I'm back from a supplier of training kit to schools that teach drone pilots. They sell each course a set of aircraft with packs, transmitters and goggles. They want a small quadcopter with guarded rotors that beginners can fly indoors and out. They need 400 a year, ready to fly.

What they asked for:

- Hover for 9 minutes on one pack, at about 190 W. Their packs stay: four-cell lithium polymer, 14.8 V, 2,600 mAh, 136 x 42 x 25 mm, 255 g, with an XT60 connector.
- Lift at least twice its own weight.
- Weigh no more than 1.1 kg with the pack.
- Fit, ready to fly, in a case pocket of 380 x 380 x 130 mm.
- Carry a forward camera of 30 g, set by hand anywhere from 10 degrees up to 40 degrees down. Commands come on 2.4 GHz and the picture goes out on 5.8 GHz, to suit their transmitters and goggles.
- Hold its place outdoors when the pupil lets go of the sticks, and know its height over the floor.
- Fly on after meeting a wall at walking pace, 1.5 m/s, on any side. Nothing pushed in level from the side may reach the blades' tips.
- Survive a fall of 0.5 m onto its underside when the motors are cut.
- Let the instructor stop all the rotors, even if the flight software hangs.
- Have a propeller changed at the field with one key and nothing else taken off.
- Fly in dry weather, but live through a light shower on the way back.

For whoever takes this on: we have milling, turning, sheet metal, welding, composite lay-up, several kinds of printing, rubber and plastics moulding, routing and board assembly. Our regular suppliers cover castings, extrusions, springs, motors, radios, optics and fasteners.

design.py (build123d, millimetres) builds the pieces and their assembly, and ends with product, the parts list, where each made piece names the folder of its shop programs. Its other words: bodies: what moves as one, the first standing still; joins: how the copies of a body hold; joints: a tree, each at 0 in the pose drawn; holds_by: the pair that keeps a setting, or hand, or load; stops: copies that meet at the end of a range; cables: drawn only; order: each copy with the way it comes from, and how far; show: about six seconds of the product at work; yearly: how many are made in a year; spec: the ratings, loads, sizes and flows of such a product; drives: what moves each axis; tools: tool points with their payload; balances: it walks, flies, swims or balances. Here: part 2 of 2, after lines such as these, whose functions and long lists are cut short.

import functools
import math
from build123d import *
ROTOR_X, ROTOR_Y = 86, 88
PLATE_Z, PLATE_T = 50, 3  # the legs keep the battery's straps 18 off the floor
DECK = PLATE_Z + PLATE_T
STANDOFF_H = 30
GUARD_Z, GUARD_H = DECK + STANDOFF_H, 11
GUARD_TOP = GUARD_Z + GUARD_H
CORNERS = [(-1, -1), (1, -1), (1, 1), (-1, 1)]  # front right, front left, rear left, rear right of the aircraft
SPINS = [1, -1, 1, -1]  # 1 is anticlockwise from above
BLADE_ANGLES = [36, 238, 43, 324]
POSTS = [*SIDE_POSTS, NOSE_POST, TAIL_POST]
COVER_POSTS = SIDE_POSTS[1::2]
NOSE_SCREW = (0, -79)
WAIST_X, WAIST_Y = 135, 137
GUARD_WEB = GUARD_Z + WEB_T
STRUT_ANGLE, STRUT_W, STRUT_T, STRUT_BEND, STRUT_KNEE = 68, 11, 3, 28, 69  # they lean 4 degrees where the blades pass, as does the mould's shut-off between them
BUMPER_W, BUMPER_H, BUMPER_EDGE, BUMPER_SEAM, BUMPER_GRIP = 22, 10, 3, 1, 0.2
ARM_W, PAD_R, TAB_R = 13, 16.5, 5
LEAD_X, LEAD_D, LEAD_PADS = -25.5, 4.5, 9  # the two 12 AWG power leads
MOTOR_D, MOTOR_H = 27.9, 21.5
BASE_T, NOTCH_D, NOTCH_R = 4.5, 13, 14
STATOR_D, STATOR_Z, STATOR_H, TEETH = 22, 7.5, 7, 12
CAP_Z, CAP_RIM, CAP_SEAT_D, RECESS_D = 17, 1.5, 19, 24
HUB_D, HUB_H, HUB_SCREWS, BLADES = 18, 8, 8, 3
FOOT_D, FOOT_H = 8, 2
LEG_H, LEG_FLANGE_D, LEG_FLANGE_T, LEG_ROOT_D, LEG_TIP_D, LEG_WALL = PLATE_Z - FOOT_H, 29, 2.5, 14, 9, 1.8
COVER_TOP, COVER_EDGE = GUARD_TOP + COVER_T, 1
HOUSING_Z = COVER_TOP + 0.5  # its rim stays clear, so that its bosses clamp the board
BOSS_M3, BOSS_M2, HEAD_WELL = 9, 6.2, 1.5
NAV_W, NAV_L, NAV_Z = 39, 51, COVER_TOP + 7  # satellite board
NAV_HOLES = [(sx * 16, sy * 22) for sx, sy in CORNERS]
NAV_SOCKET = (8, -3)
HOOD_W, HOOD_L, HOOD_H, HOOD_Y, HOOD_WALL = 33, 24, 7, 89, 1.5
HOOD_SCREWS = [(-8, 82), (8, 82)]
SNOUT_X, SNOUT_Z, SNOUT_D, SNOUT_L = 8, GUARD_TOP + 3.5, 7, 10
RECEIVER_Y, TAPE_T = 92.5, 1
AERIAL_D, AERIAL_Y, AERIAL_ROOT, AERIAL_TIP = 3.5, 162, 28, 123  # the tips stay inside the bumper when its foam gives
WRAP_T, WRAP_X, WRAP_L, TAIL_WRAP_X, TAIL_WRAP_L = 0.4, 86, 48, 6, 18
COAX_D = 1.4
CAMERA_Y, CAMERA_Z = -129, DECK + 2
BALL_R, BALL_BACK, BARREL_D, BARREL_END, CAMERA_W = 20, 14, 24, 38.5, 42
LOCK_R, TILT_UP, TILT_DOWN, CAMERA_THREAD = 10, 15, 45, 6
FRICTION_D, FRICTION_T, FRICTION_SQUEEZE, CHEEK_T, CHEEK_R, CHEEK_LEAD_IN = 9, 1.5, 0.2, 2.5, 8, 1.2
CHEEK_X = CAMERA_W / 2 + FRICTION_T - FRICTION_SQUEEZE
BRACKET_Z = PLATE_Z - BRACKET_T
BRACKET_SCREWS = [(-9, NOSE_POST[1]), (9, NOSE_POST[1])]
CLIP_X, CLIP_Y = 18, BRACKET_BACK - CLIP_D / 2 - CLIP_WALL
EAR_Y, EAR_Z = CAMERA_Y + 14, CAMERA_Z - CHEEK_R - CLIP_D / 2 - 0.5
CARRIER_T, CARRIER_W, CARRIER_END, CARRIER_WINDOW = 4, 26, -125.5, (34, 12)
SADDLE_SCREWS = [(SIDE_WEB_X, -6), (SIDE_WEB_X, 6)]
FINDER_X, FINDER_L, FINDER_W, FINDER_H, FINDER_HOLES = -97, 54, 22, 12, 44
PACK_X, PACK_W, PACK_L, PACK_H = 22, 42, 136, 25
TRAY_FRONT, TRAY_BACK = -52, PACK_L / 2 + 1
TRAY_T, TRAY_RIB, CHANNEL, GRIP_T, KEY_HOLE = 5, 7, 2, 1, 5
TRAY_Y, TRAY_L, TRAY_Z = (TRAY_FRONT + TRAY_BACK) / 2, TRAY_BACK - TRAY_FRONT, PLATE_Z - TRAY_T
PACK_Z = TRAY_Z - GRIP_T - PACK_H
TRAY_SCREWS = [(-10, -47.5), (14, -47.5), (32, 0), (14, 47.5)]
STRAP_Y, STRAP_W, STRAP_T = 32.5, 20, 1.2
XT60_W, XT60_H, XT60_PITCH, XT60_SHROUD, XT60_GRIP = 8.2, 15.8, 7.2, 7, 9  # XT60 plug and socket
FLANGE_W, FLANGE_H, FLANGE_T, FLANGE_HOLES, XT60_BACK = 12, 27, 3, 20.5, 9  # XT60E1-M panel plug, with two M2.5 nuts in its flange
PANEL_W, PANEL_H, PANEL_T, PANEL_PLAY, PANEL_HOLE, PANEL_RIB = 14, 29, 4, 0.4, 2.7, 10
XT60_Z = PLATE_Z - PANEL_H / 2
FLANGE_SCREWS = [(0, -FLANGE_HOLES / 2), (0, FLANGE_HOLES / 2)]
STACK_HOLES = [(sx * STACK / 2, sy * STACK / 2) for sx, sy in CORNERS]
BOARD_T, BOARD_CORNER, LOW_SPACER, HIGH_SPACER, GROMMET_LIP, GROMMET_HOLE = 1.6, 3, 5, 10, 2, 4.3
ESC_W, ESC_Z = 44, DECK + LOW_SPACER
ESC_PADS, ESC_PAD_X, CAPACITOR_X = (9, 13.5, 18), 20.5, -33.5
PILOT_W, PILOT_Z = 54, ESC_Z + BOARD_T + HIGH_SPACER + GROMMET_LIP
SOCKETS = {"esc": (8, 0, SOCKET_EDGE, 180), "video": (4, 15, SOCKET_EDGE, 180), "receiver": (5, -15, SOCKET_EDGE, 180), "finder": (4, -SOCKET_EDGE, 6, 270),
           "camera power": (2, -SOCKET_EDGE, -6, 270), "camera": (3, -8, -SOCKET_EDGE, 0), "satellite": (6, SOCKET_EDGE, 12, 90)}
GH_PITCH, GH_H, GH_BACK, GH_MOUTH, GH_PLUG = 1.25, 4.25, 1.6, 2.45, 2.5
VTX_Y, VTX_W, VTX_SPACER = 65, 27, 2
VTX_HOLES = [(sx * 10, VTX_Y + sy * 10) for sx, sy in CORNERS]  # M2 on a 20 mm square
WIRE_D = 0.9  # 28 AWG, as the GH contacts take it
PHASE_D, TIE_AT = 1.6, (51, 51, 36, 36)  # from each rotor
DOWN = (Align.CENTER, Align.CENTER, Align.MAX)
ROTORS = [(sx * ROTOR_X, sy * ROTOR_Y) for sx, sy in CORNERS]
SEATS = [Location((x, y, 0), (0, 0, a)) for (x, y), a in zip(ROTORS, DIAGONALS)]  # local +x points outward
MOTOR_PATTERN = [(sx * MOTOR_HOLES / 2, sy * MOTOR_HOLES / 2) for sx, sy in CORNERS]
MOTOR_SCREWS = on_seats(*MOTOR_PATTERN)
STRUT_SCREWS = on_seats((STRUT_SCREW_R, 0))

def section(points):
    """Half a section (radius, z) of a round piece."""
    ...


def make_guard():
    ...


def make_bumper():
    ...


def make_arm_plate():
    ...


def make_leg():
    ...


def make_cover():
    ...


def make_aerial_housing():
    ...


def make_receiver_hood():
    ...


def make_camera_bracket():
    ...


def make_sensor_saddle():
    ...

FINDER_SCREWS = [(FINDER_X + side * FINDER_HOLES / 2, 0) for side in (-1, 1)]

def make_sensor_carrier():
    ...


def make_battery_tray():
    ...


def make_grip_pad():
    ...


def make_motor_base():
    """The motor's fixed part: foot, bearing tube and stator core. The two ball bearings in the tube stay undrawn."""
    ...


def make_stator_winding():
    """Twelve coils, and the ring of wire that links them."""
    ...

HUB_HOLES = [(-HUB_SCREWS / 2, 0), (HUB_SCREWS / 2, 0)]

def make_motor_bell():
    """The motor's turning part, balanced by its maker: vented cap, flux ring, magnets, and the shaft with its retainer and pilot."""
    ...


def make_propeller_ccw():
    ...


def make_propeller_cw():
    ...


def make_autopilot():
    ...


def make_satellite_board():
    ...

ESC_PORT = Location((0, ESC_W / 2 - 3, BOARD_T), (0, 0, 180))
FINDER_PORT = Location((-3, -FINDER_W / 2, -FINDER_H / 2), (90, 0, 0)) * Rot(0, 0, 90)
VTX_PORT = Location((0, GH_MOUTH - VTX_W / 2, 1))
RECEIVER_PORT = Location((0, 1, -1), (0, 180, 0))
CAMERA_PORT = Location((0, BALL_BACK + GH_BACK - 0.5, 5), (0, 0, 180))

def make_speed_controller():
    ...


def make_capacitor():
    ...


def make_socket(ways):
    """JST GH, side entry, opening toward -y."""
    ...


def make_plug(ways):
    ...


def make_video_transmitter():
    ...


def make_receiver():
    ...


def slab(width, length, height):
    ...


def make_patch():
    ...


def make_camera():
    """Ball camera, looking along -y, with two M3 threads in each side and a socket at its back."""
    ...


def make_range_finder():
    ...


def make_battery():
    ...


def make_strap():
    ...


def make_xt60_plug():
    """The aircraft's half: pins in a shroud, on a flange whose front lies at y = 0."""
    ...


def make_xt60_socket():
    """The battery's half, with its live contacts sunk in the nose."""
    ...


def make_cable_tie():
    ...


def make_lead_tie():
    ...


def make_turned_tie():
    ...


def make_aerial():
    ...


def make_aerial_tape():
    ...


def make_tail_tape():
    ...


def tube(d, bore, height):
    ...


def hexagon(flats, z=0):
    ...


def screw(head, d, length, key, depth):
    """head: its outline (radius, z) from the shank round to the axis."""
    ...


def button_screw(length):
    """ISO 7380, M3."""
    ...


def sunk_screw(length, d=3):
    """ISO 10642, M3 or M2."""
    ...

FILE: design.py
def cap_screw(length, d=2):
    """ISO 4762, M2 or M2.5."""
    head, key = {2: (1.9, 1.5), 2.5: (2.25, 2)}[d]
    return screw([(d / 2, 0), (head, 0), (head, d - 0.2), (head - 0.15, d), (0, d)], d, length, key, 1.1)


def hex_spacer(height, flats=5.5):
    with BuildPart() as spacer:
        extrude(hexagon(flats), height)
        Hole(1.5)
    return spacer.part


def nut(d, flats, height):
    """With a nylon insert in its crown."""
    body, crown = 0.6 * height, flats / 2 - 0.15
    with BuildPart() as part:
        extrude(hexagon(flats), body)
        revolve(section([(0, body), (crown, body), (crown, height, d / 5), (0, height)]), Axis.Z)
        Hole(d / 2)
    return part.part


def insert(d, length):
    with BuildPart() as part:
        Cylinder(d / 2 + 0.5, length, align=DOWN)
        Hole(d / 2)
    return part.part


def make_grommet():
    lip, waist, top = 3.25, GROMMET_HOLE / 2, 2 * GROMMET_LIP + BOARD_T
    with BuildPart() as grommet:
        revolve(section([(1.5, 0), (lip, 0), (lip, GROMMET_LIP), (waist, GROMMET_LIP), (waist, top - GROMMET_LIP), (lip, top - GROMMET_LIP), (lip, top), (1.5, top)]), Axis.Z)
    return grommet.part


def make_foot():
    with BuildPart() as foot:
        Cone(FOOT_D * 0.42, FOOT_D / 2, FOOT_H, align=DOWN)
    return foot.part


# ---------------------------------------------------------------- places

def at(points, z, turn=(0, 0, 0)):
    return [Location((x, y, z), turn) for x, y in points]


FROM_BELOW = (180, 0, 0)
HERE = Location()
STATORS = [Pos(0, 0, DECK) * seat for seat in SEATS]
BELLS = [Location((x, y, DECK), (0, 0, a)) for (x, y), a in zip(ROTORS, BLADE_ANGLES)]
CAMERA = Location((0, CAMERA_Y, CAMERA_Z))
CAMERA_HOLES = [CAMERA * Location((0, y, 0), (0, side * 90, 0)) for side in (-1, 1) for y in (0, LOCK_R)]
NAV = Location((0, 0, NAV_Z + BOARD_T), (0, 180, 0))  # parts down, patch up
FINDER = Location((FINDER_X, 0, GUARD_Z - CARRIER_T))
HOOD_CEILING = GUARD_TOP + HOOD_H - HOOD_WALL
RECEIVER = Location((0, RECEIVER_Y, HOOD_CEILING - TAPE_T))
VTX = Location((0, VTX_Y, DECK + VTX_SPACER))
PORTS = {name: Location((x, y, PILOT_Z + BOARD_T), (0, 0, turn)) for name, (_, x, y, turn) in SOCKETS.items()}
PORTS["esc end"] = Pos(0, 0, ESC_Z) * ESC_PORT
PORTS["satellite end"] = NAV * Pos(-NAV_SOCKET[0], NAV_SOCKET[1], BOARD_T)
PORTS["finder end"] = FINDER * FINDER_PORT
PORTS["video end"] = VTX * VTX_PORT
PORTS["receiver end"] = RECEIVER * RECEIVER_PORT
PORTS["camera end"] = CAMERA * CAMERA_PORT
WAYS = {2: ["camera power"], 3: ["camera"], 4: ["video", "finder", "finder end", "video end", "receiver end"], 5: ["receiver"],
        6: ["satellite", "satellite end", "camera end"], 8: ["esc", "esc end"]}
XT60 = Location((LEAD_X, TRAY_FRONT + PANEL_T, XT60_Z))
TIES = [Pos(0, 0, PLATE_Z + PLATE_T / 2) * seat * Pos(-inward, 0, 0) * Rot(0, 0, turn) for seat, inward, turn in zip(SEATS, TIE_AT, (180, 0, 180, 0))]

if __name__ == "__main__":
    base, winding, bell = make_motor_base(), make_stator_winding(), make_motor_bell()
    ccw, cw, leg, foot, grommet = make_propeller_ccw(), make_propeller_cw(), make_leg(), make_foot(), make_grommet()
    lock_nut, small_nut = nut(3, 5.5, 4), nut(2, 4, 2.8)
    button = {length: button_screw(length) for length in (6, 8, 10, 12, 20)}
    sunk = {length: sunk_screw(length) for length in (10, 30)}
    small = {length: cap_screw(length) for length in (8, 16)}
    small_sunk, plug_screw = sunk_screw(10, 2), cap_screw(8, 2.5)
    sockets, plugs = {n: make_socket(n) for n in WAYS}, {n: make_plug(n) for n in WAYS}
    standoff, low_spacer, high_spacer, vtx_spacer = hex_spacer(STANDOFF_H), hex_spacer(LOW_SPACER), hex_spacer(HIGH_SPACER), tube(4, 2.2, VTX_SPACER)
    insert_m3, insert_m2, friction_washer = insert(3, 4), insert(2, 4), tube(FRICTION_D, 3.1, FRICTION_T)
    strap, tie, aerial, aerial_tape = make_strap(), make_cable_tie(), make_aerial(), make_aerial_tape()
    assembly = Compound(children=[
        Location((0, 0, PLATE_Z)) * make_arm_plate(),  # Arm plate-1
        HERE * make_guard(),  # Guard-1
        Location((0, 0, GUARD_TOP - BUMPER_H)) * make_bumper(),  # Bumper-1
        HERE * make_cover(),  # Cover-1
        Location((0, 0, HOUSING_Z)) * make_aerial_housing(),  # Aerial housing-1
        HERE * make_receiver_hood(),  # Receiver hood-1
        HERE * make_camera_bracket(),  # Camera bracket-1
        HERE * make_sensor_saddle(),  # Sensor saddle-1
        HERE * make_sensor_carrier(),  # Sensor carrier-1
        HERE * make_battery_tray(),  # Battery tray-1
        Location((PACK_X, TRAY_Y, TRAY_Z - GRIP_T)) * make_grip_pad(),  # Grip pad-1
        *[Pos(0, 0, PLATE_Z) * seat * leg for seat in SEATS],  # Leg
        *[place * foot for place in at(ROTORS, FOOT_H)],  # Foot
        *[place * standoff for place in at(POSTS, DECK)],  # Standoff
        *[place * base for place in STATORS],  # Motor base
        *[place * winding for place in STATORS],  # Stator winding
        *[place * bell for place in BELLS],  # Motor bell
        *[place * Pos(0, 0, MOTOR_H) * ccw for place in BELLS[0::2]],  # Propeller CCW
        *[place * Pos(0, 0, MOTOR_H) * cw for place in BELLS[1::2]],  # Propeller CW
        *[place * Pos(x, y, MOTOR_H + HUB_H) * button[12] for place in BELLS for x, y in HUB_HOLES],  # Propeller screw
        *[place * button[10] for place in at(MOTOR_SCREWS, PLATE_Z - LEG_FLANGE_T, FROM_BELOW)],  # Motor screw
        *[place * button[12] for place in at(STRUT_SCREWS, DECK + STRUT_T)],  # Strut screw
        *[place * lock_nut for place in at(STRUT_SCREWS, PLATE_Z, FROM_BELOW)],  # Lock nut
        *[place * lock_nut for place in at(STACK_HOLES, PILOT_Z + BOARD_T + GROMMET_LIP)],  # Lock nut
        *[place * sunk[10] for place in at(POSTS, PLATE_Z, FROM_BELOW)],  # Standoff screw
        *[place * sunk[30] for place in at(STACK_HOLES, PLATE_Z, FROM_BELOW)],  # Stack screw
        *[place * button[8] for place in at([p for p in POSTS if p not in COVER_POSTS], GUARD_WEB)],  # Guard screw
        *[place * button[6] for place in at(TRAY_SCREWS, DECK)],  # Tray screw
        *[place * button[8] for place in at(BRACKET_SCREWS, DECK)],  # Bracket screw
        *[place * button[12] for place in at(SADDLE_SCREWS, GUARD_Z - CARRIER_T, FROM_BELOW)],  # Saddle screw
        Location((*NOSE_SCREW, GUARD_Z), FROM_BELOW) * button[8],  # Nose screw-1
        *[place * button[20] for place in at(COVER_POSTS, COVER_TOP - HEAD_WELL)],  # Cover screw
        *[place * insert_m3 for place in at(TRAY_SCREWS, PLATE_Z)],  # Insert M3
        *[place * insert_m3 for place in at(BRACKET_SCREWS, PLATE_Z)],  # Insert M3
        *[place * insert_m3 for place in at(SADDLE_SCREWS, GUARD_WEB, FROM_BELOW)],  # Insert M3
        *[place * insert_m3 for place in at([NOSE_SCREW], GUARD_WEB, FROM_BELOW)],  # Insert M3
        *[place * insert_m2 for place in at(NAV_HOLES, NAV_Z + BOARD_T, FROM_BELOW)],  # Insert M2
        *[place * insert_m2 for place in at(HOOD_SCREWS, GUARD_WEB, FROM_BELOW)],  # Insert M2
        *[place * small[16] for place in at(NAV_HOLES, GUARD_TOP, FROM_BELOW)],  # Housing screw
        *[place * small[8] for place in at(HOOD_SCREWS, GUARD_Z, FROM_BELOW)],  # Hood screw
        *[place * small[8] for place in at(FINDER_SCREWS, GUARD_Z)],  # Finder screw
        *[place * small_sunk for place in at(VTX_HOLES, PLATE_Z, FROM_BELOW)],  # Transmitter screw
        *[place * small_nut for place in at(VTX_HOLES, DECK + VTX_SPACER + 1)],  # Transmitter nut
        *[place * Pos(0, 0, CHEEK_X + CHEEK_T) * button[8] for place in CAMERA_HOLES],  # Camera screw
        *[place * Pos(0, 0, CAMERA_W / 2) * friction_washer for place in CAMERA_HOLES],  # Friction washer
        CAMERA * make_camera(),  # Camera-1
        CAMERA * Location((0, 1 - BARREL_END, 0), (90, 0, 0)) * tube(BARREL_D - 4, 0, 0.8),  # Lens-1
        FINDER * make_range_finder(),  # Range finder-1
        *[place * low_spacer for place in at(STACK_HOLES, DECK)],  # Lower spacer
        *[place * high_spacer for place in at(STACK_HOLES, ESC_Z + BOARD_T)],  # Upper spacer
        *[place * grommet for place in at(STACK_HOLES, PILOT_Z - GROMMET_LIP)],  # Grommet
        *[place * vtx_spacer for place in at(VTX_HOLES, DECK)],  # Transmitter spacer
        Location((0, 0, ESC_Z)) * make_speed_controller(),  # Speed controller-1
        Location((CAPACITOR_X, 0, ESC_Z + BOARD_T)) * make_capacitor(),  # Capacitor-1
        Location((0, 0, PILOT_Z)) * make_autopilot(),  # Autopilot-1
        NAV * make_satellite_board(),  # Satellite board-1
        Location((0, 0, NAV_Z + BOARD_T)) * make_patch(),  # Patch aerial-1
        VTX * make_video_transmitter(),  # Video transmitter-1
        RECEIVER * make_receiver(),  # Receiver-1
        RECEIVER * slab(22, 10, TAPE_T),  # Foam tape-1
        PORTS["camera power"] * sockets[2],  # Socket GH2-1
        PORTS["camera"] * sockets[3],  # Socket GH3-1
        *[PORTS[name] * sockets[4] for name in WAYS[4] if name in SOCKETS],  # Socket GH4
        PORTS["receiver"] * sockets[5],  # Socket GH5-1
        *[PORTS[name] * sockets[6] for name in ("satellite", "satellite end")],  # Socket GH6
        PORTS["esc"] * sockets[8],  # Socket GH8-1
        PORTS["camera power"] * plugs[2],  # Plug GH2-1
        PORTS["camera"] * plugs[3],  # Plug GH3-1
        *[PORTS[name] * plugs[4] for name in WAYS[4]],  # Plug GH4
        PORTS["receiver"] * plugs[5],  # Plug GH5-1
        *[PORTS[name] * plugs[6] for name in WAYS[6]],  # Plug GH6
        *[PORTS[name] * plugs[8] for name in WAYS[8]],  # Plug GH8
        Location((PACK_X, 0, PACK_Z)) * make_battery(),  # Battery-1
        *[Pos(PACK_X, side * STRAP_Y, PACK_Z) * strap for side in (-1, 1)],  # Strap
        XT60 * make_xt60_socket(),  # Power socket-1
        XT60 * make_xt60_plug(),  # Power plug-1
        *[XT60 * Location((x, -PANEL_T, z), (90, 0, 0)) * plug_screw for x, z in FLANGE_SCREWS],  # Plug screw
        *[place * tie for place in TIES[2:]],  # Cable tie
        TIES[0] * make_lead_tie(),  # Lead tie-1
        TIES[1] * make_turned_tie(),  # Turned tie-1
        Location((-AERIAL_ROOT, AERIAL_Y, GUARD_TOP + AERIAL_D / 2), (0, -90, 0)) * aerial,  # Command aerial-1
        Location((AERIAL_ROOT, AERIAL_Y, GUARD_TOP + AERIAL_D / 2), (0, 90, 0)) * aerial,  # Video aerial-1
        *[Pos(side * WRAP_X, 0, 0) * aerial_tape for side in (-1, 1)],  # Aerial tape
        Location((TAIL_WRAP_X, 0, 0)) * make_tail_tape(),  # Tail tape-1
    ])


def made(folder, material, finish, **more):
    return {"folder": folder, "material": material, "finish": finish, **more}


def unit(name, material, finish, grams, **more):
    return {"bought": name, "material": material, "finish": finish, "grams": grams, **more}


def tapped(d, pitch, start, end):
    return {"male": False, "d": d, "pitch": pitch, "from": list(start), "to": list(end)}


BLACK, GREY, ORANGE, WHITE = "#26272b plastic", "#363840 plastic", "#f5a233 plastic", "#f0eee6 plastic"
ANODISED = "black anodised"
MOTOR = "brushless outrunner motor 2207, 1950 rpm/V, 14.8 V 40 A peak, ball bearings, balanced, two-screw propeller seat"  # 32 g
PATCHED = "with nylon patch, dry thread lock"
CAMERA_UNIT = "ball camera 5 V 1 W with M12 lens"
PIECES = {
    "Arm plate": made("arm_plate", "FR4", "#a9bfa6 plastic"),  # glass-epoxy, for the fall
    "Guard": made("guard", "PA6-GF30", BLACK),
    "Bumper": made("bumper", "foam", "#37383d plastic"),
    "Cover": made("cover", "ASA", GREY),
    "Aerial housing": made("aerial_housing", "ASA", GREY),
    "Receiver hood": made("receiver_hood", "PA12", GREY),
    "Camera bracket": made("camera_bracket", "PA12", BLACK),
    "Sensor saddle": made("sensor_saddle", "PA12", GREY),
    "Sensor carrier": made("sensor_carrier", "PA12", BLACK),
    "Battery tray": made("battery_tray", "PA12", GREY),
    "Grip pad": made("grip_pad", "rubber EPDM", "black rubber"),
    "Leg": made("leg", "PA6-GF30", BLACK),
    "Propeller CCW": made("propeller_ccw", "PC", ORANGE),  # translucent
    "Propeller CW": made("propeller_cw", "PC", ORANGE),  # translucent
    "Autopilot": made("autopilot", "FR4", "green"),
    "Satellite board": made("satellite_board", "FR4", "green"),
    "Motor base": unit(MOTOR, "aluminium 7075-T6", ANODISED, 13.5, threads=[tapped(3, 0.5, (x, y, 0), (x, y, BASE_T)) for x, y in MOTOR_PATTERN]),
    "Stator winding": unit(MOTOR, "copper", "copper", 5),
    "Motor bell": unit(MOTOR, "aluminium 7075-T6", ANODISED, 13.5, threads=[tapped(3, 0.5, (x, y, MOTOR_H), (x, y, CAP_Z)) for x, y in HUB_HOLES]),
    "Foot": {"bought": "FOOT 8x2"},
    "Standoff": unit("hexagon standoff M3 x 30, tapped through", "aluminium", ANODISED, 1.5, threads=[tapped(3, 0.5, (0, 0, 0), (0, 0, STANDOFF_H))]),
    "Lower spacer": unit("nylon spacer M3 x 5, tapped through", "PA6", BLACK, 0.1, threads=[tapped(3, 0.5, (0, 0, 0), (0, 0, LOW_SPACER))]),
    "Upper spacer": unit("nylon spacer M3 x 10, tapped through", "PA6", BLACK, 0.2, threads=[tapped(3, 0.5, (0, 0, 0), (0, 0, HIGH_SPACER))]),
    "Transmitter spacer": unit("nylon spacer 4 x 2.2 x 2", "PA6", WHITE, 0.03),
    "Grommet": unit("damping grommet M3", "silicone", "#3a6fd0 rubber", 0.15),
    "Friction washer": unit("self-adhesive rubber washer 9 x 3.1 x 1.5", "rubber EPDM", "#d8683a rubber", 0.1),
    # Screws without a lock nut come with a dry patch. No liquid thread lock is used: it cracks PC, ASA and ABS
    "Propeller screw": {"bought": f"ISO7380 M3x12 {PATCHED}", "finish": "stainless steel"},  # 0.12 N m over the patch's drag: 200 N, 12 MPa on the hub
    "Strut screw": {"bought": "ISO7380 M3x12", "finish": "stainless steel"},
    "Motor screw": {"bought": f"ISO7380 M3x10 {PATCHED}"},
    **{f"{what} screw": {"bought": f"ISO7380 M3x8 {PATCHED}"} for what in ("Guard", "Bracket", "Nose", "Camera")},
    "Saddle screw": {"bought": f"ISO7380 M3x12 {PATCHED}"},
    "Tray screw": {"bought": f"ISO7380 M3x6 {PATCHED}"},
    "Cover screw": {"bought": f"ISO7380 M3x20 {PATCHED}", "finish": "blackened steel"},
    "Standoff screw": {"bought": f"ISO10642 M3x10 {PATCHED}"},
    "Stack screw": {"bought": "ISO10642 M3x30"},
    "Plug screw": {"bought": f"ISO4762 M2.5x8 {PATCHED}"},
    "Housing screw": {"bought": f"ISO4762 M2x16 {PATCHED}"},
    "Hood screw": {"bought": f"ISO4762 M2x8 {PATCHED}"},
    "Finder screw": {"bought": f"ISO4762 M2x8 {PATCHED}", "finish": "stainless steel"},
    "Transmitter screw": {"bought": "ISO10642 M2x10"},
    "Transmitter nut": unit("nylon-insert lock nut M2, DIN 985", "stainless steel 304", "stainless steel", 0.2, threads=[tapped(2, 0.4, (0, 0, 0), (0, 0, 2.8))]),
    "Lock nut": {"bought": "ISO10511 M3"},
    "Insert M3": {"bought": "INSERT M3x4"},
    "Insert M2": {"bought": "INSERT M2x4"},
    "Camera": unit(CAMERA_UNIT, "ABS", BLACK, 24, threads=[tapped(3, 0.5, (s * CAMERA_W / 2, y, 0), (s * (CAMERA_W / 2 - CAMERA_THREAD), y, 0)) for s in (-1, 1) for y in (0, LOCK_R)]),
    "Lens": unit(CAMERA_UNIT, "glass", "#4b4c4a plastic", 0.6),
    "Range finder": unit("lidar range finder 5 V 0.4 W", "ABS", BLACK, 12, threads=[tapped(2, 0.4, (x - FINDER_X, y, 0), (x - FINDER_X, y, -6)) for x, y in FINDER_SCREWS]),
    "Speed controller": unit("four-channel brushless speed controller 45 A, 14.8 V, with current sensor, current limit and stall cut-off", "FR4", "#1d1f24 plastic", 14),
    "Capacitor": unit("electrolytic capacitor 470 uF 35 V, 10 x 16", "aluminium", "#20242c plastic", 2),
    "Patch aerial": unit("ceramic GNSS patch aerial 25 x 25 x 4, with feed pin and adhesive back", "ceramic", "#c9b79a plastic", 9),
    "Video transmitter": unit("video transmitter 5.8 GHz 5 V 2 W", "FR4", "#1f5a38 plastic", 6),
    "Receiver": unit("command receiver 2.4 GHz 5 V 0.3 W", "FR4", "#1f5a38 plastic", 1.5),
    "Foam tape": unit("double-sided foam tape 22 x 10 x 1", "foam", "grey rubber", 0.05),
    **{f"Socket GH{n}": unit(f"JST GH socket, {n} ways, side entry", "PA6", WHITE, 0.05 * n) for n in WAYS},
    **{f"Plug GH{n}": unit(f"JST GH plug, {n} ways", "PA6", WHITE, 0.03 * n) for n in WAYS},
    "Battery": unit("lithium polymer battery 4S 14.8 V 2600 mAh 60C, 136 x 42 x 25", "lithium polymer", "#1f7fe0 plastic", 255),  # its balance lead, for the charger, is left off
    "Strap": unit("hook-and-loop strap 20 x 200", "fabric", "black fabric", 3),
    "Power socket": unit("XT60 female, 60 A steady, 180 A peak", "PA6", "#e0a020 plastic", 3.3),
    "Power plug": unit("XT60E1-M male panel plug, 60 A steady, 180 A peak", "PA6", "#e0a020 plastic", 5.5, threads=[tapped(2.5, 0.45, (x, 0, z), (x, FLANGE_T, z)) for x, z in FLANGE_SCREWS]),
    **{name: unit("cable tie 4 x 100", "PA6", WHITE, 0.3) for name in ("Cable tie", "Lead tie", "Turned tie")},
    "Command aerial": unit("sleeve dipole aerial 2.4 GHz, 3.5 x 95, on coaxial lead with U.FL plug", "TPE", BLACK, 1.8),
    "Video aerial": unit("sleeve dipole aerial 5.8 GHz, 3.5 x 95, on coaxial lead with U.FL plug", "TPE", BLACK, 1.8),
    "Aerial tape": unit("cloth tape 48 wide", "fabric", "#37383d plastic", 0.3),
    "Tail tape": unit("cloth tape 18 wide", "fabric", "#37383d plastic", 0.3),
}


# ---------------------------------------------------------------- wiring

def cable(d, colour, corners, radius, bodies=("frame", "frame")):
    """A lead along straight runs with bends of the given radius; bodies: those of its first and its last point."""
    corners = [Vector(c) for c in corners]
    runs = [b - a for a, b in zip(corners, corners[1:])]
    spots = [(corners[0], runs[0])]
    for k, (corner, a, b) in enumerate(zip(corners[1:], runs, runs[1:])):
        back = min(radius * math.tan(math.radians(a.get_angle(b)) / 2), a.length * (0.95 if k == 0 else 0.5), b.length * (0.95 if k == len(runs) - 2 else 0.5))
        spots += [(corner - a.normalized() * back, a), (corner + b.normalized() * back, b)]
    spots.append((corners[-1], runs[-1]))
    spots = [s for k, s in enumerate(spots) if k in (0, len(spots) - 1) or min((s[0] - spots[j][0]).length for j in (k - 1, -1)) > 1]
    owners = [bodies[0], *["frame"] * (len(spots) - 2), bodies[1]]
    return {"d": d, "finish": f"{colour} rubber", "through": [[body, [round(v, 2) for v in p], [round(v, 3) for v in way.normalized()]] for body, (p, way) in zip(owners, spots)]}


def from_plug(name, out, across=0):
    """The end of a plug, and a point straight out from it."""
    return [tuple((PORTS[name] * Pos(across, -GH_MOUTH - GH_PLUG - reach, 1.9)).position) for reach in (0, out)]


def lead(colours, start, corners, end, radius, bodies=("frame", "frame")):
    """Wires side by side at the plugs' pitch, from one plug to another; start and end are as for from_plug."""
    line = [Vector(p) for p in (*from_plug(*start), *corners, *from_plug(*end)[::-1])]
    runs = [(b - a).normalized() for a, b in zip(line, line[1:])]
    lanes = [PORTS[start[0]].x_axis.direction]
    for a, b in zip(runs, runs[1:]):
        lanes.append(lanes[-1] - a * (lanes[-1].dot(a + b) / a.dot(a + b)))  # mitred at each corner
    last = PORTS[end[0]].x_axis.direction
    lanes[-1:] = [last * math.copysign(1, last.dot(lanes[-1]))] * 2
    return [cable(WIRE_D, colour, [p + lane * (k - (len(colours) - 1) / 2) * GH_PITCH for p, lane in zip(line, lanes)], radius, bodies) for k, colour in enumerate(colours)]


def phase_wire(sx, sy, k):
    """From a winding along the edge of its arm to a pad of the speed controller."""
    on_arm = lambda inward, aside, z: (ROTOR_X + (aside - inward) / math.sqrt(2), ROTOR_Y - (aside + inward) / math.sqrt(2), z)
    lane, middle, pad = (1 - k) * 2, PLATE_Z + PLATE_T / 2, ESC_Z + BOARD_T + 1.2
    aside, z = ARM_W / 2 + (2.8, 1.3, 0.9)[k], middle + (0.6, -0.65, 0.65)[k]
    bow = [(20, lane + 1, DECK + 1.1), (33, 10 + lane, DECK + 1.1), (44, aside, z)] if sy < 0 else [(17, lane + 1, DECK + 1.1), (26, 9.5 + lane, DECK + 1.1), (33, aside, z)]
    corners = [on_arm(8, lane, DECK + 5.8), on_arm(13, lane, DECK + 1.1), *[on_arm(*p) for p in bow], on_arm(62, aside, z),
               (47 - 2 * k, 22 + 2.5 * k, DECK + 3), (33, 13 + 4 * k, pad), (ESC_PAD_X, ESC_PADS[k], pad)]
    return cable(PHASE_D, "black", [(sx * x, sy * y, z) for x, y, z in corners], 8)


def power_leads(colour, side):
    """The battery's own lead, and the pigtail, which is soldered to the plug and through the speed controller's pads on the bench."""
    z, y, x, bend = XT60_Z + side * XT60_PITCH / 2, -side * LEAD_PADS / 2, PACK_X - PACK_W / 2 + 6, 3 * LEAD_D
    flange, front = TRAY_FRONT + PANEL_T, -PACK_L / 2
    loop = front - bend - 1.5
    return [cable(LEAD_D, colour, [(x, front, z), (x, loop, z), (LEAD_X, loop, z), (LEAD_X, flange - XT60_SHROUD - XT60_GRIP, z)], bend),
            cable(LEAD_D, colour, [(LEAD_X, flange + XT60_BACK, z), (LEAD_X, y, z), (LEAD_X, y, ESC_Z)], bend)]


def camera_power():
    """A bow for the tilt, down through the bracket's clip, and through the tie under the front right arm."""
    tied = [tuple((TIES[0] * Pos(along, -3, -PLATE_T / 2 - WIRE_D / 2 - 0.15)).position) for along in (-8, 8)]
    corners = [(-7, -101, CAMERA_Z + 17), (-CLIP_X, CLIP_Y - 4, CAMERA_Z + 17), (-CLIP_X, CLIP_Y, CAMERA_Z + 7), (-CLIP_X, CLIP_Y, BRACKET_Z - 4.5), (-35, -86, BRACKET_Z - 2), *tied,
               (-41, -32, PLATE_Z - 4), (-41, -6, PLATE_Z - 4)]
    return lead([RED, "black"], ("camera end", 6, 2 * GH_PITCH), corners, ("camera power", 12), 4, ("camera", "frame"))


def camera_picture():
    """A bow for the tilt, out through the clip under the left cheek, and up through the bracket's clip."""
    corners = [(7, -102, CAMERA_Z + 15), (15, -110, CAMERA_Z + 13), (14, -112, EAR_Z + 5), (15, EAR_Y, EAR_Z), (30, EAR_Y, EAR_Z), (36, -110, EAR_Z - 6), (35, -98, EAR_Z - 5),
               (CLIP_X, CLIP_Y, EAR_Z - 6), (CLIP_X, CLIP_Y, DECK + 4), (8, -78, DECK + 13)]
    return lead(["black"] * 3, ("camera end", 6, -1.5 * GH_PITCH), corners, ("camera", 14), 4, ("camera", "frame"))


def finder_lead(colour, way):
    lane = (way - 2.5) * GH_PITCH
    start, end = from_plug("finder end", 24, lane), from_plug("finder", 18, lane)
    return cable(1, colour, [*start, (-62, -11 - lane, start[0][2]), *end[::-1]], 6)


def aerial_lead(side, start):
    """Through the tape on the tail, then along the bumper to a rod."""
    z, y = GUARD_TOP + COAX_D / 2 + 0.15, WAIST_Y + 2.5 + side
    return cable(COAX_D, "black", [*start, (TAIL_WRAP_X - side * 20, WAIST_Y - 9, z + 2), (TAIL_WRAP_X - side * 20, y, z + 2), (TAIL_WRAP_X - side * 10, y, z),
                                   (side * 22, y, z), (side * 22, AERIAL_Y - 4, z + 1), (side * AERIAL_ROOT, AERIAL_Y, GUARD_TOP + AERIAL_D / 2)], 6)

# Rails:
#   14.8 V: battery - XT60 (the hard isolation) - two 12 AWG leads - speed controller with its capacitor.
#           The flight pack is bare cells: the autopilot watches its voltage and current, and it is charged off the aircraft.
#           Hover takes about 17 A. The speed controller holds the four motors together to 60 A, the XT60's steady rating;
#           it gives one motor its 40 A peak only to speed it up, and cuts off a blocked one within 0.5 s, in which its wires warm by 15 K
#   14.8 V, 0.45 A: speed controller - eight-way lead - 1 A 63 V slow-blow fuse and blocking diode on the autopilot
#   5 V, 2 A: step-down converter on the autopilot; camera, video transmitter, range finder and buzzer take 0.8 A, from the battery only
#   4.7 V, 0.3 A: through one diode from the 5 V rail and another from USB; processors, receiver and satellite board
#   3.3 V, 0.6 A: a regulator on the autopilot, and one on the satellite board
# Motors 1 to 4: channels 1 to 4 of the speed controller, 45 A each, by the motors' own three 20 AWG wires; no brakes or encoders (back EMF)
# Motor commands, current signal and telemetry: eight-way lead. Satellite receiver and compass: six-way lead. Range finder, video: four-way leads
# Receiver: four wires, in a five-way plug at the autopilot. Camera: a two-way plug for power, its ground and control
# USB: a TVS array behind the socket clamps both data lines and its supply
# Aerials: 2.4 GHz on the receiver, 5.8 GHz on the video transmitter
# Stop: all four motor commands pass AND gates that the link processor holds open. The pilot's switch, or that processor's watchdog, shuts them whatever
#       the flight processor does, and the speed controller then turns its bridges off; on loss of the link or low voltage the autopilot lands
RED = "#b8322a"
RECEIVER_Z, VTX_LEAD_Z, NAV_LEAD_Z = HOOD_CEILING - TAPE_T - 1.8, DECK + VTX_SPACER + 2.5, GUARD_TOP - 6
CABLES = [
    *[phase_wire(sx, sy, k) for sx, sy in CORNERS for k in range(3)],
    *power_leads(RED, 1), *power_leads("black", -1),
    *lead([RED, "black", *["white"] * 6], ("esc end", 12), [], ("esc", 7), 5.5),
    # The satellite lead hangs from the cover, and is plugged in through the arch on the left
    *lead([RED, "white", "yellow", "green", "blue", "black"], ("satellite", 8),
          [(PILOT_W / 2 + 10, SOCKETS["satellite"][2], NAV_LEAD_Z), (NAV_SOCKET[0], SOCKETS["satellite"][2], NAV_LEAD_Z), (NAV_SOCKET[0], -22, NAV_LEAD_Z)], ("satellite end", 10), 6),
    *lead([RED, "black", "yellow", "white"], ("video", 7), [], ("video end", 7), 5),
    *lead([RED, "black", "yellow", "white"], ("receiver", 12, -GH_PITCH / 2), [(0, 62, GUARD_WEB + 3), (0, 80, GUARD_WEB + 3)], ("receiver end", 4), 5),
    *camera_power(), *camera_picture(),
    *[finder_lead(colour, way) for way, colour in enumerate([RED, "black", "#2c8577", "#2c8577"], 1)],
    aerial_lead(-1, [(SNOUT_X, RECEIVER_Y + 3.3, RECEIVER_Z), (SNOUT_X, 101, SNOUT_Z), (SNOUT_X, 117, SNOUT_Z)]),
    aerial_lead(1, [(-3, VTX_Y + 12, VTX_LEAD_Z), (-3, 92, VTX_LEAD_Z), (-9, 104, DECK + 14), (-11, 122, GUARD_Z)]),
]


# ---------------------------------------------------------------- how it goes together

def copies(name, first, last=None):
    return [f"{name}-{k}" for k in range(first, (last or first) + 1)]


def put(names, way=None, travel=40):
    return {"put": names, **({"from": list(way), "travel": travel} if way else {})}


def group(name, steps, way, travel=60):
    return [{"group": name, "steps": steps}, put([f"@{name}"], way, travel)]


def wound(names):
    return {"put": names, "in_place": "wound"}


def plug_in(name):
    ways = next(n for n in WAYS if name in WAYS[n])
    return put(copies(f"Plug GH{ways}", WAYS[ways].index(name) + 1), tuple(round(v) for v in -PORTS[name].y_axis.direction), 4)


ABOVE, BELOW = (0, 0, 1), (0, 0, -1)
AXES = ["front right", "front left", "rear left", "rear right"]
PROPELLERS = ["Propeller CCW-1", "Propeller CW-1", "Propeller CCW-2", "Propeller CW-2"]


def rotor_copies(k):
    return [f"Motor bell-{k}", PROPELLERS[k - 1], *copies("Propeller screw", 2 * k - 1, 2 * k)]


def motor_steps(k):
    return [put([f"Motor base-{k}", f"Stator winding-{k}", f"Motor bell-{k}"], ABOVE), put([f"Leg-{k}"], BELOW), put(copies("Motor screw", 4 * k - 3, 4 * k), BELOW), put([f"Foot-{k}"], BELOW)]


ARM_TIES = [*copies("Cable tie", 1, 2), "Lead tie-1", "Turned tie-1"]
AERIALS = ["Command aerial-1", "Video aerial-1"]
PILOT_SOCKETS = [*[f"Socket GH{n}-1" for n in WAYS], "Socket GH4-2"]
INSERTS = {"Battery tray-1": copies("Insert M3", 1, 4), "Camera bracket-1": copies("Insert M3", 5, 6), "Sensor saddle-1": copies("Insert M3", 7, 8), "Cover-1": ["Insert M3-9"],
           "Aerial housing-1": copies("Insert M2", 1, 4), "Receiver hood-1": copies("Insert M2", 5, 6)}
# Each lead is plugged into its own unit first, and into the autopilot once that unit is on the frame
ORDER = [
    put(["Arm plate-1"]),
    *[step for k in range(1, 5) for step in motor_steps(k)],
    put(copies("Standoff screw", 1, 6), BELOW), put(copies("Standoff", 1, 6), ABOVE),
    put(copies("Stack screw", 1, 4), BELOW), put(copies("Lower spacer", 1, 4), ABOVE),
    put(copies("Transmitter screw", 1, 4), BELOW), put(copies("Transmitter spacer", 1, 4), ABOVE), put(["Video transmitter-1"], ABOVE), put(copies("Transmitter nut", 1, 4), ABOVE),
    plug_in("video end"),
    *group("tray", [put(["Battery tray-1"]), put(INSERTS["Battery tray-1"], ABOVE)], BELOW), put(copies("Tray screw", 1, 4), ABOVE),
    # The pigtail slips into the plate's notch, and its plug goes into the panel from behind. The motors' wires are soldered while the pads lie open
    *group("speed controller", [put(["Speed controller-1"]), put(["Capacitor-1"], ABOVE)], ABOVE), plug_in("esc end"),
    put(["Power plug-1"], (0, 1, 0), 16), put(copies("Plug screw", 1, 2), (0, -1, 0), 12),
    put(copies("Upper spacer", 1, 4), ABOVE),
    *group("autopilot", [put(["Autopilot-1"]), put(PILOT_SOCKETS, ABOVE), put(copies("Grommet", 1, 4), ABOVE)], ABOVE), put(copies("Lock nut", 5, 8), ABOVE),
    *group("camera", [put(["Camera-1", "Lens-1"]), plug_in("camera end"), put(copies("Friction washer", 1, 2), (-1, 0, 0)), put(copies("Friction washer", 3, 4), (1, 0, 0)),
                      *group("bracket", [put(["Camera bracket-1"]), put(INSERTS["Camera bracket-1"], ABOVE)], (0, 1, 0)),
                      put(copies("Camera screw", 1, 2), (-1, 0, 0)), put(copies("Camera screw", 3, 4), (1, 0, 0))], BELOW),
    put(copies("Bracket screw", 1, 2), ABOVE),
    *[plug_in(name) for name in ("esc", "video", "camera", "camera power")], wound(ARM_TIES),
    *group("guard", [put(["Guard-1"]), put(["Bumper-1"], ABOVE),
                     *group("hood", [put(["Receiver hood-1"]), put(INSERTS["Receiver hood-1"], BELOW), put(["Foam tape-1"], BELOW),
                                     *group("receiver", [put(["Receiver-1"]), plug_in("receiver end")], BELOW)], ABOVE),
                     put(copies("Hood screw", 1, 2), BELOW),
                     *group("saddle", [put(["Sensor saddle-1"]), put(INSERTS["Sensor saddle-1"], BELOW)], ABOVE),
                     *group("finder", [put(["Sensor carrier-1"]), put(["Range finder-1"], BELOW), put(copies("Finder screw", 1, 2), ABOVE), plug_in("finder end")], BELOW),
                     put(copies("Saddle screw", 1, 2), BELOW)], ABOVE, 80),
    put(copies("Guard screw", 1, 4), ABOVE), put(copies("Strut screw", 1, 4), ABOVE), put(copies("Lock nut", 1, 4), BELOW), plug_in("receiver"), plug_in("finder"),
    *group("cover", [put(["Cover-1"]), put(INSERTS["Cover-1"], BELOW),
                     *group("satellite board", [put(["Satellite board-1"]), put(["Socket GH6-2"], BELOW), put(["Patch aerial-1"], ABOVE), plug_in("satellite end")], ABOVE),
                     *group("housing", [put(["Aerial housing-1"]), put(INSERTS["Aerial housing-1"], BELOW)], ABOVE), put(copies("Housing screw", 1, 4), BELOW)], ABOVE),
    put(copies("Cover screw", 1, 2), ABOVE), put(["Nose screw-1"], BELOW, 70),
    {"put": ["Plug GH6-1"], "path": [[35, 0, 0], [0, 0, 50]]},  # the satellite lead's plug goes down between the left rings, and in through the arch
    put(AERIALS, ABOVE), put(copies("Aerial tape", 1, 2), ABOVE), wound(["Tail tape-1"]),
    put(PROPELLERS, ABOVE), put(copies("Propeller screw", 1, 8), ABOVE),
    put(["Grip pad-1"], BELOW), put(["Battery-1"], BELOW), wound(copies("Strap", 1, 2)), put(["Power socket-1"], (0, -1, 0), 10),
]
SOCKET_OF = {2: ["Socket GH2-1"], 3: ["Socket GH3-1"], 4: [*copies("Socket GH4", 1, 2), "Range finder-1", "Video transmitter-1", "Receiver-1"], 5: ["Socket GH5-1"],
             6: [*copies("Socket GH6", 1, 2), "Camera-1"], 8: ["Socket GH8-1", "Speed controller-1"]}
THRUST = 9  # N a rotor at full throttle on a full battery; hover takes 2.4

product = {
    "name": "Guarded training quadcopter",
    "yearly": 400,
    "pieces": PIECES,
    "bodies": {"frame": ["Arm plate-1"], **{f"{axis} rotor": rotor_copies(k) for k, axis in enumerate(AXES, 1)},
               "camera": ["Camera-1", "Lens-1", "Plug GH6-3", *copies("Camera screw", 1, 4), *copies("Friction washer", 1, 4)]},
    "joins": [
        *[[f"Foot-{k}", f"Leg-{k}", "glue"] for k in range(1, 5)],
        *[[name, host, "press"] for host, names in INSERTS.items() for name in names],  # knurled and melted in
        *[[name, "Autopilot-1", "solder"] for name in PILOT_SOCKETS],
        *[[f"Plug GH{n}-{k}", socket, "press"] for n, names in SOCKET_OF.items() for k, socket in enumerate(names, 1)],  # each also has a latch
        ["Socket GH6-2", "Satellite board-1", "solder"], ["Capacitor-1", "Speed controller-1", "solder"],
        ["Patch aerial-1", "Satellite board-1", "glue"], ["Patch aerial-1", "Satellite board-1", "solder"],  # its back, and its pin
        *[[name, "Camera-1", "glue"] for name in copies("Friction washer", 1, 4)],
        ["Lens-1", "Camera-1", "glue"],
        ["Bumper-1", "Guard-1", "glue"], ["Grip pad-1", "Battery tray-1", "glue"],
        ["Power socket-1", "Power plug-1", "press"],  # held by its sprung contacts
        ["Foam tape-1", "Receiver hood-1", "glue"], ["Receiver-1", "Foam tape-1", "glue"], ["Tail tape-1", "Bumper-1", "glue"],
        *[[name, "Arm plate-1", "tie"] for name in ARM_TIES],
        *[join for k in (1, 2) for join in ([f"Aerial tape-{k}", "Bumper-1", "glue"], [AERIALS[k - 1], f"Aerial tape-{k}", "glue"],
                                            [f"Strap-{k}", "Battery tray-1", "tie"], [f"Strap-{k}", "Battery-1", "tie"])],
    ],
    "joints": [
        *[{"name": axis, "type": "hinge", "on": "frame", "moves": f"{axis} rotor", "at": [x, y, DECK + STATOR_Z], "axis": [0, 0, spin]} for axis, (x, y), spin in zip(AXES, ROTORS, SPINS)],
        {"name": "camera tilt", "type": "hinge", "on": "frame", "moves": "camera", "at": [0, CAMERA_Y, CAMERA_Z], "axis": [1, 0, 0], "range": [-TILT_UP, TILT_DOWN],
         "holds_by": ["Friction washer-1", "Camera bracket-1"]},
    ],
    "stops": [{"joint": "camera tilt", "at": angle, "between": ["Camera screw-2", "Camera bracket-1"]} for angle in (-TILT_UP, TILT_DOWN)],
    # 1950 rpm/V gives 4.9 mN m an ampere: 20 A rated, 40 A peak, 29,000 rpm unloaded at 14.8 V
    "drives": [{"joint": axis, "by": [f"Motor base-{k}", f"Motor bell-{k}"], "rated": 0.098, "peak": 0.19, "speed": 174000, "brake": False} for k, axis in enumerate(AXES, 1)],
    "tools": [{"on": "Camera bracket-1", "at": [0, CAMERA_Y, CAMERA_Z], "payload_kg": 0.03}],
    "balances": True,
    "cables": CABLES,
    "order": ORDER,
    "show": [{"move": {axis: 360 for axis in AXES}, "seconds": 1.5},
             {"move": {**{axis: 1800 for axis in AXES}, "camera tilt": TILT_DOWN}, "seconds": 2.5, "steady": True},
             {"move": {**{axis: 2880 for axis in AXES}, "camera tilt": 0}, "seconds": 2, "steady": True}],
    "spec": {"grams": 990,
             "size": [361, 365, None], "volts": 14.8, "watts": 190, "run_hours": 0.15,
             "loads": [{"on": name, "newtons": THRUST, "way": [0, 0, 1]} for name in PROPELLERS]},
}
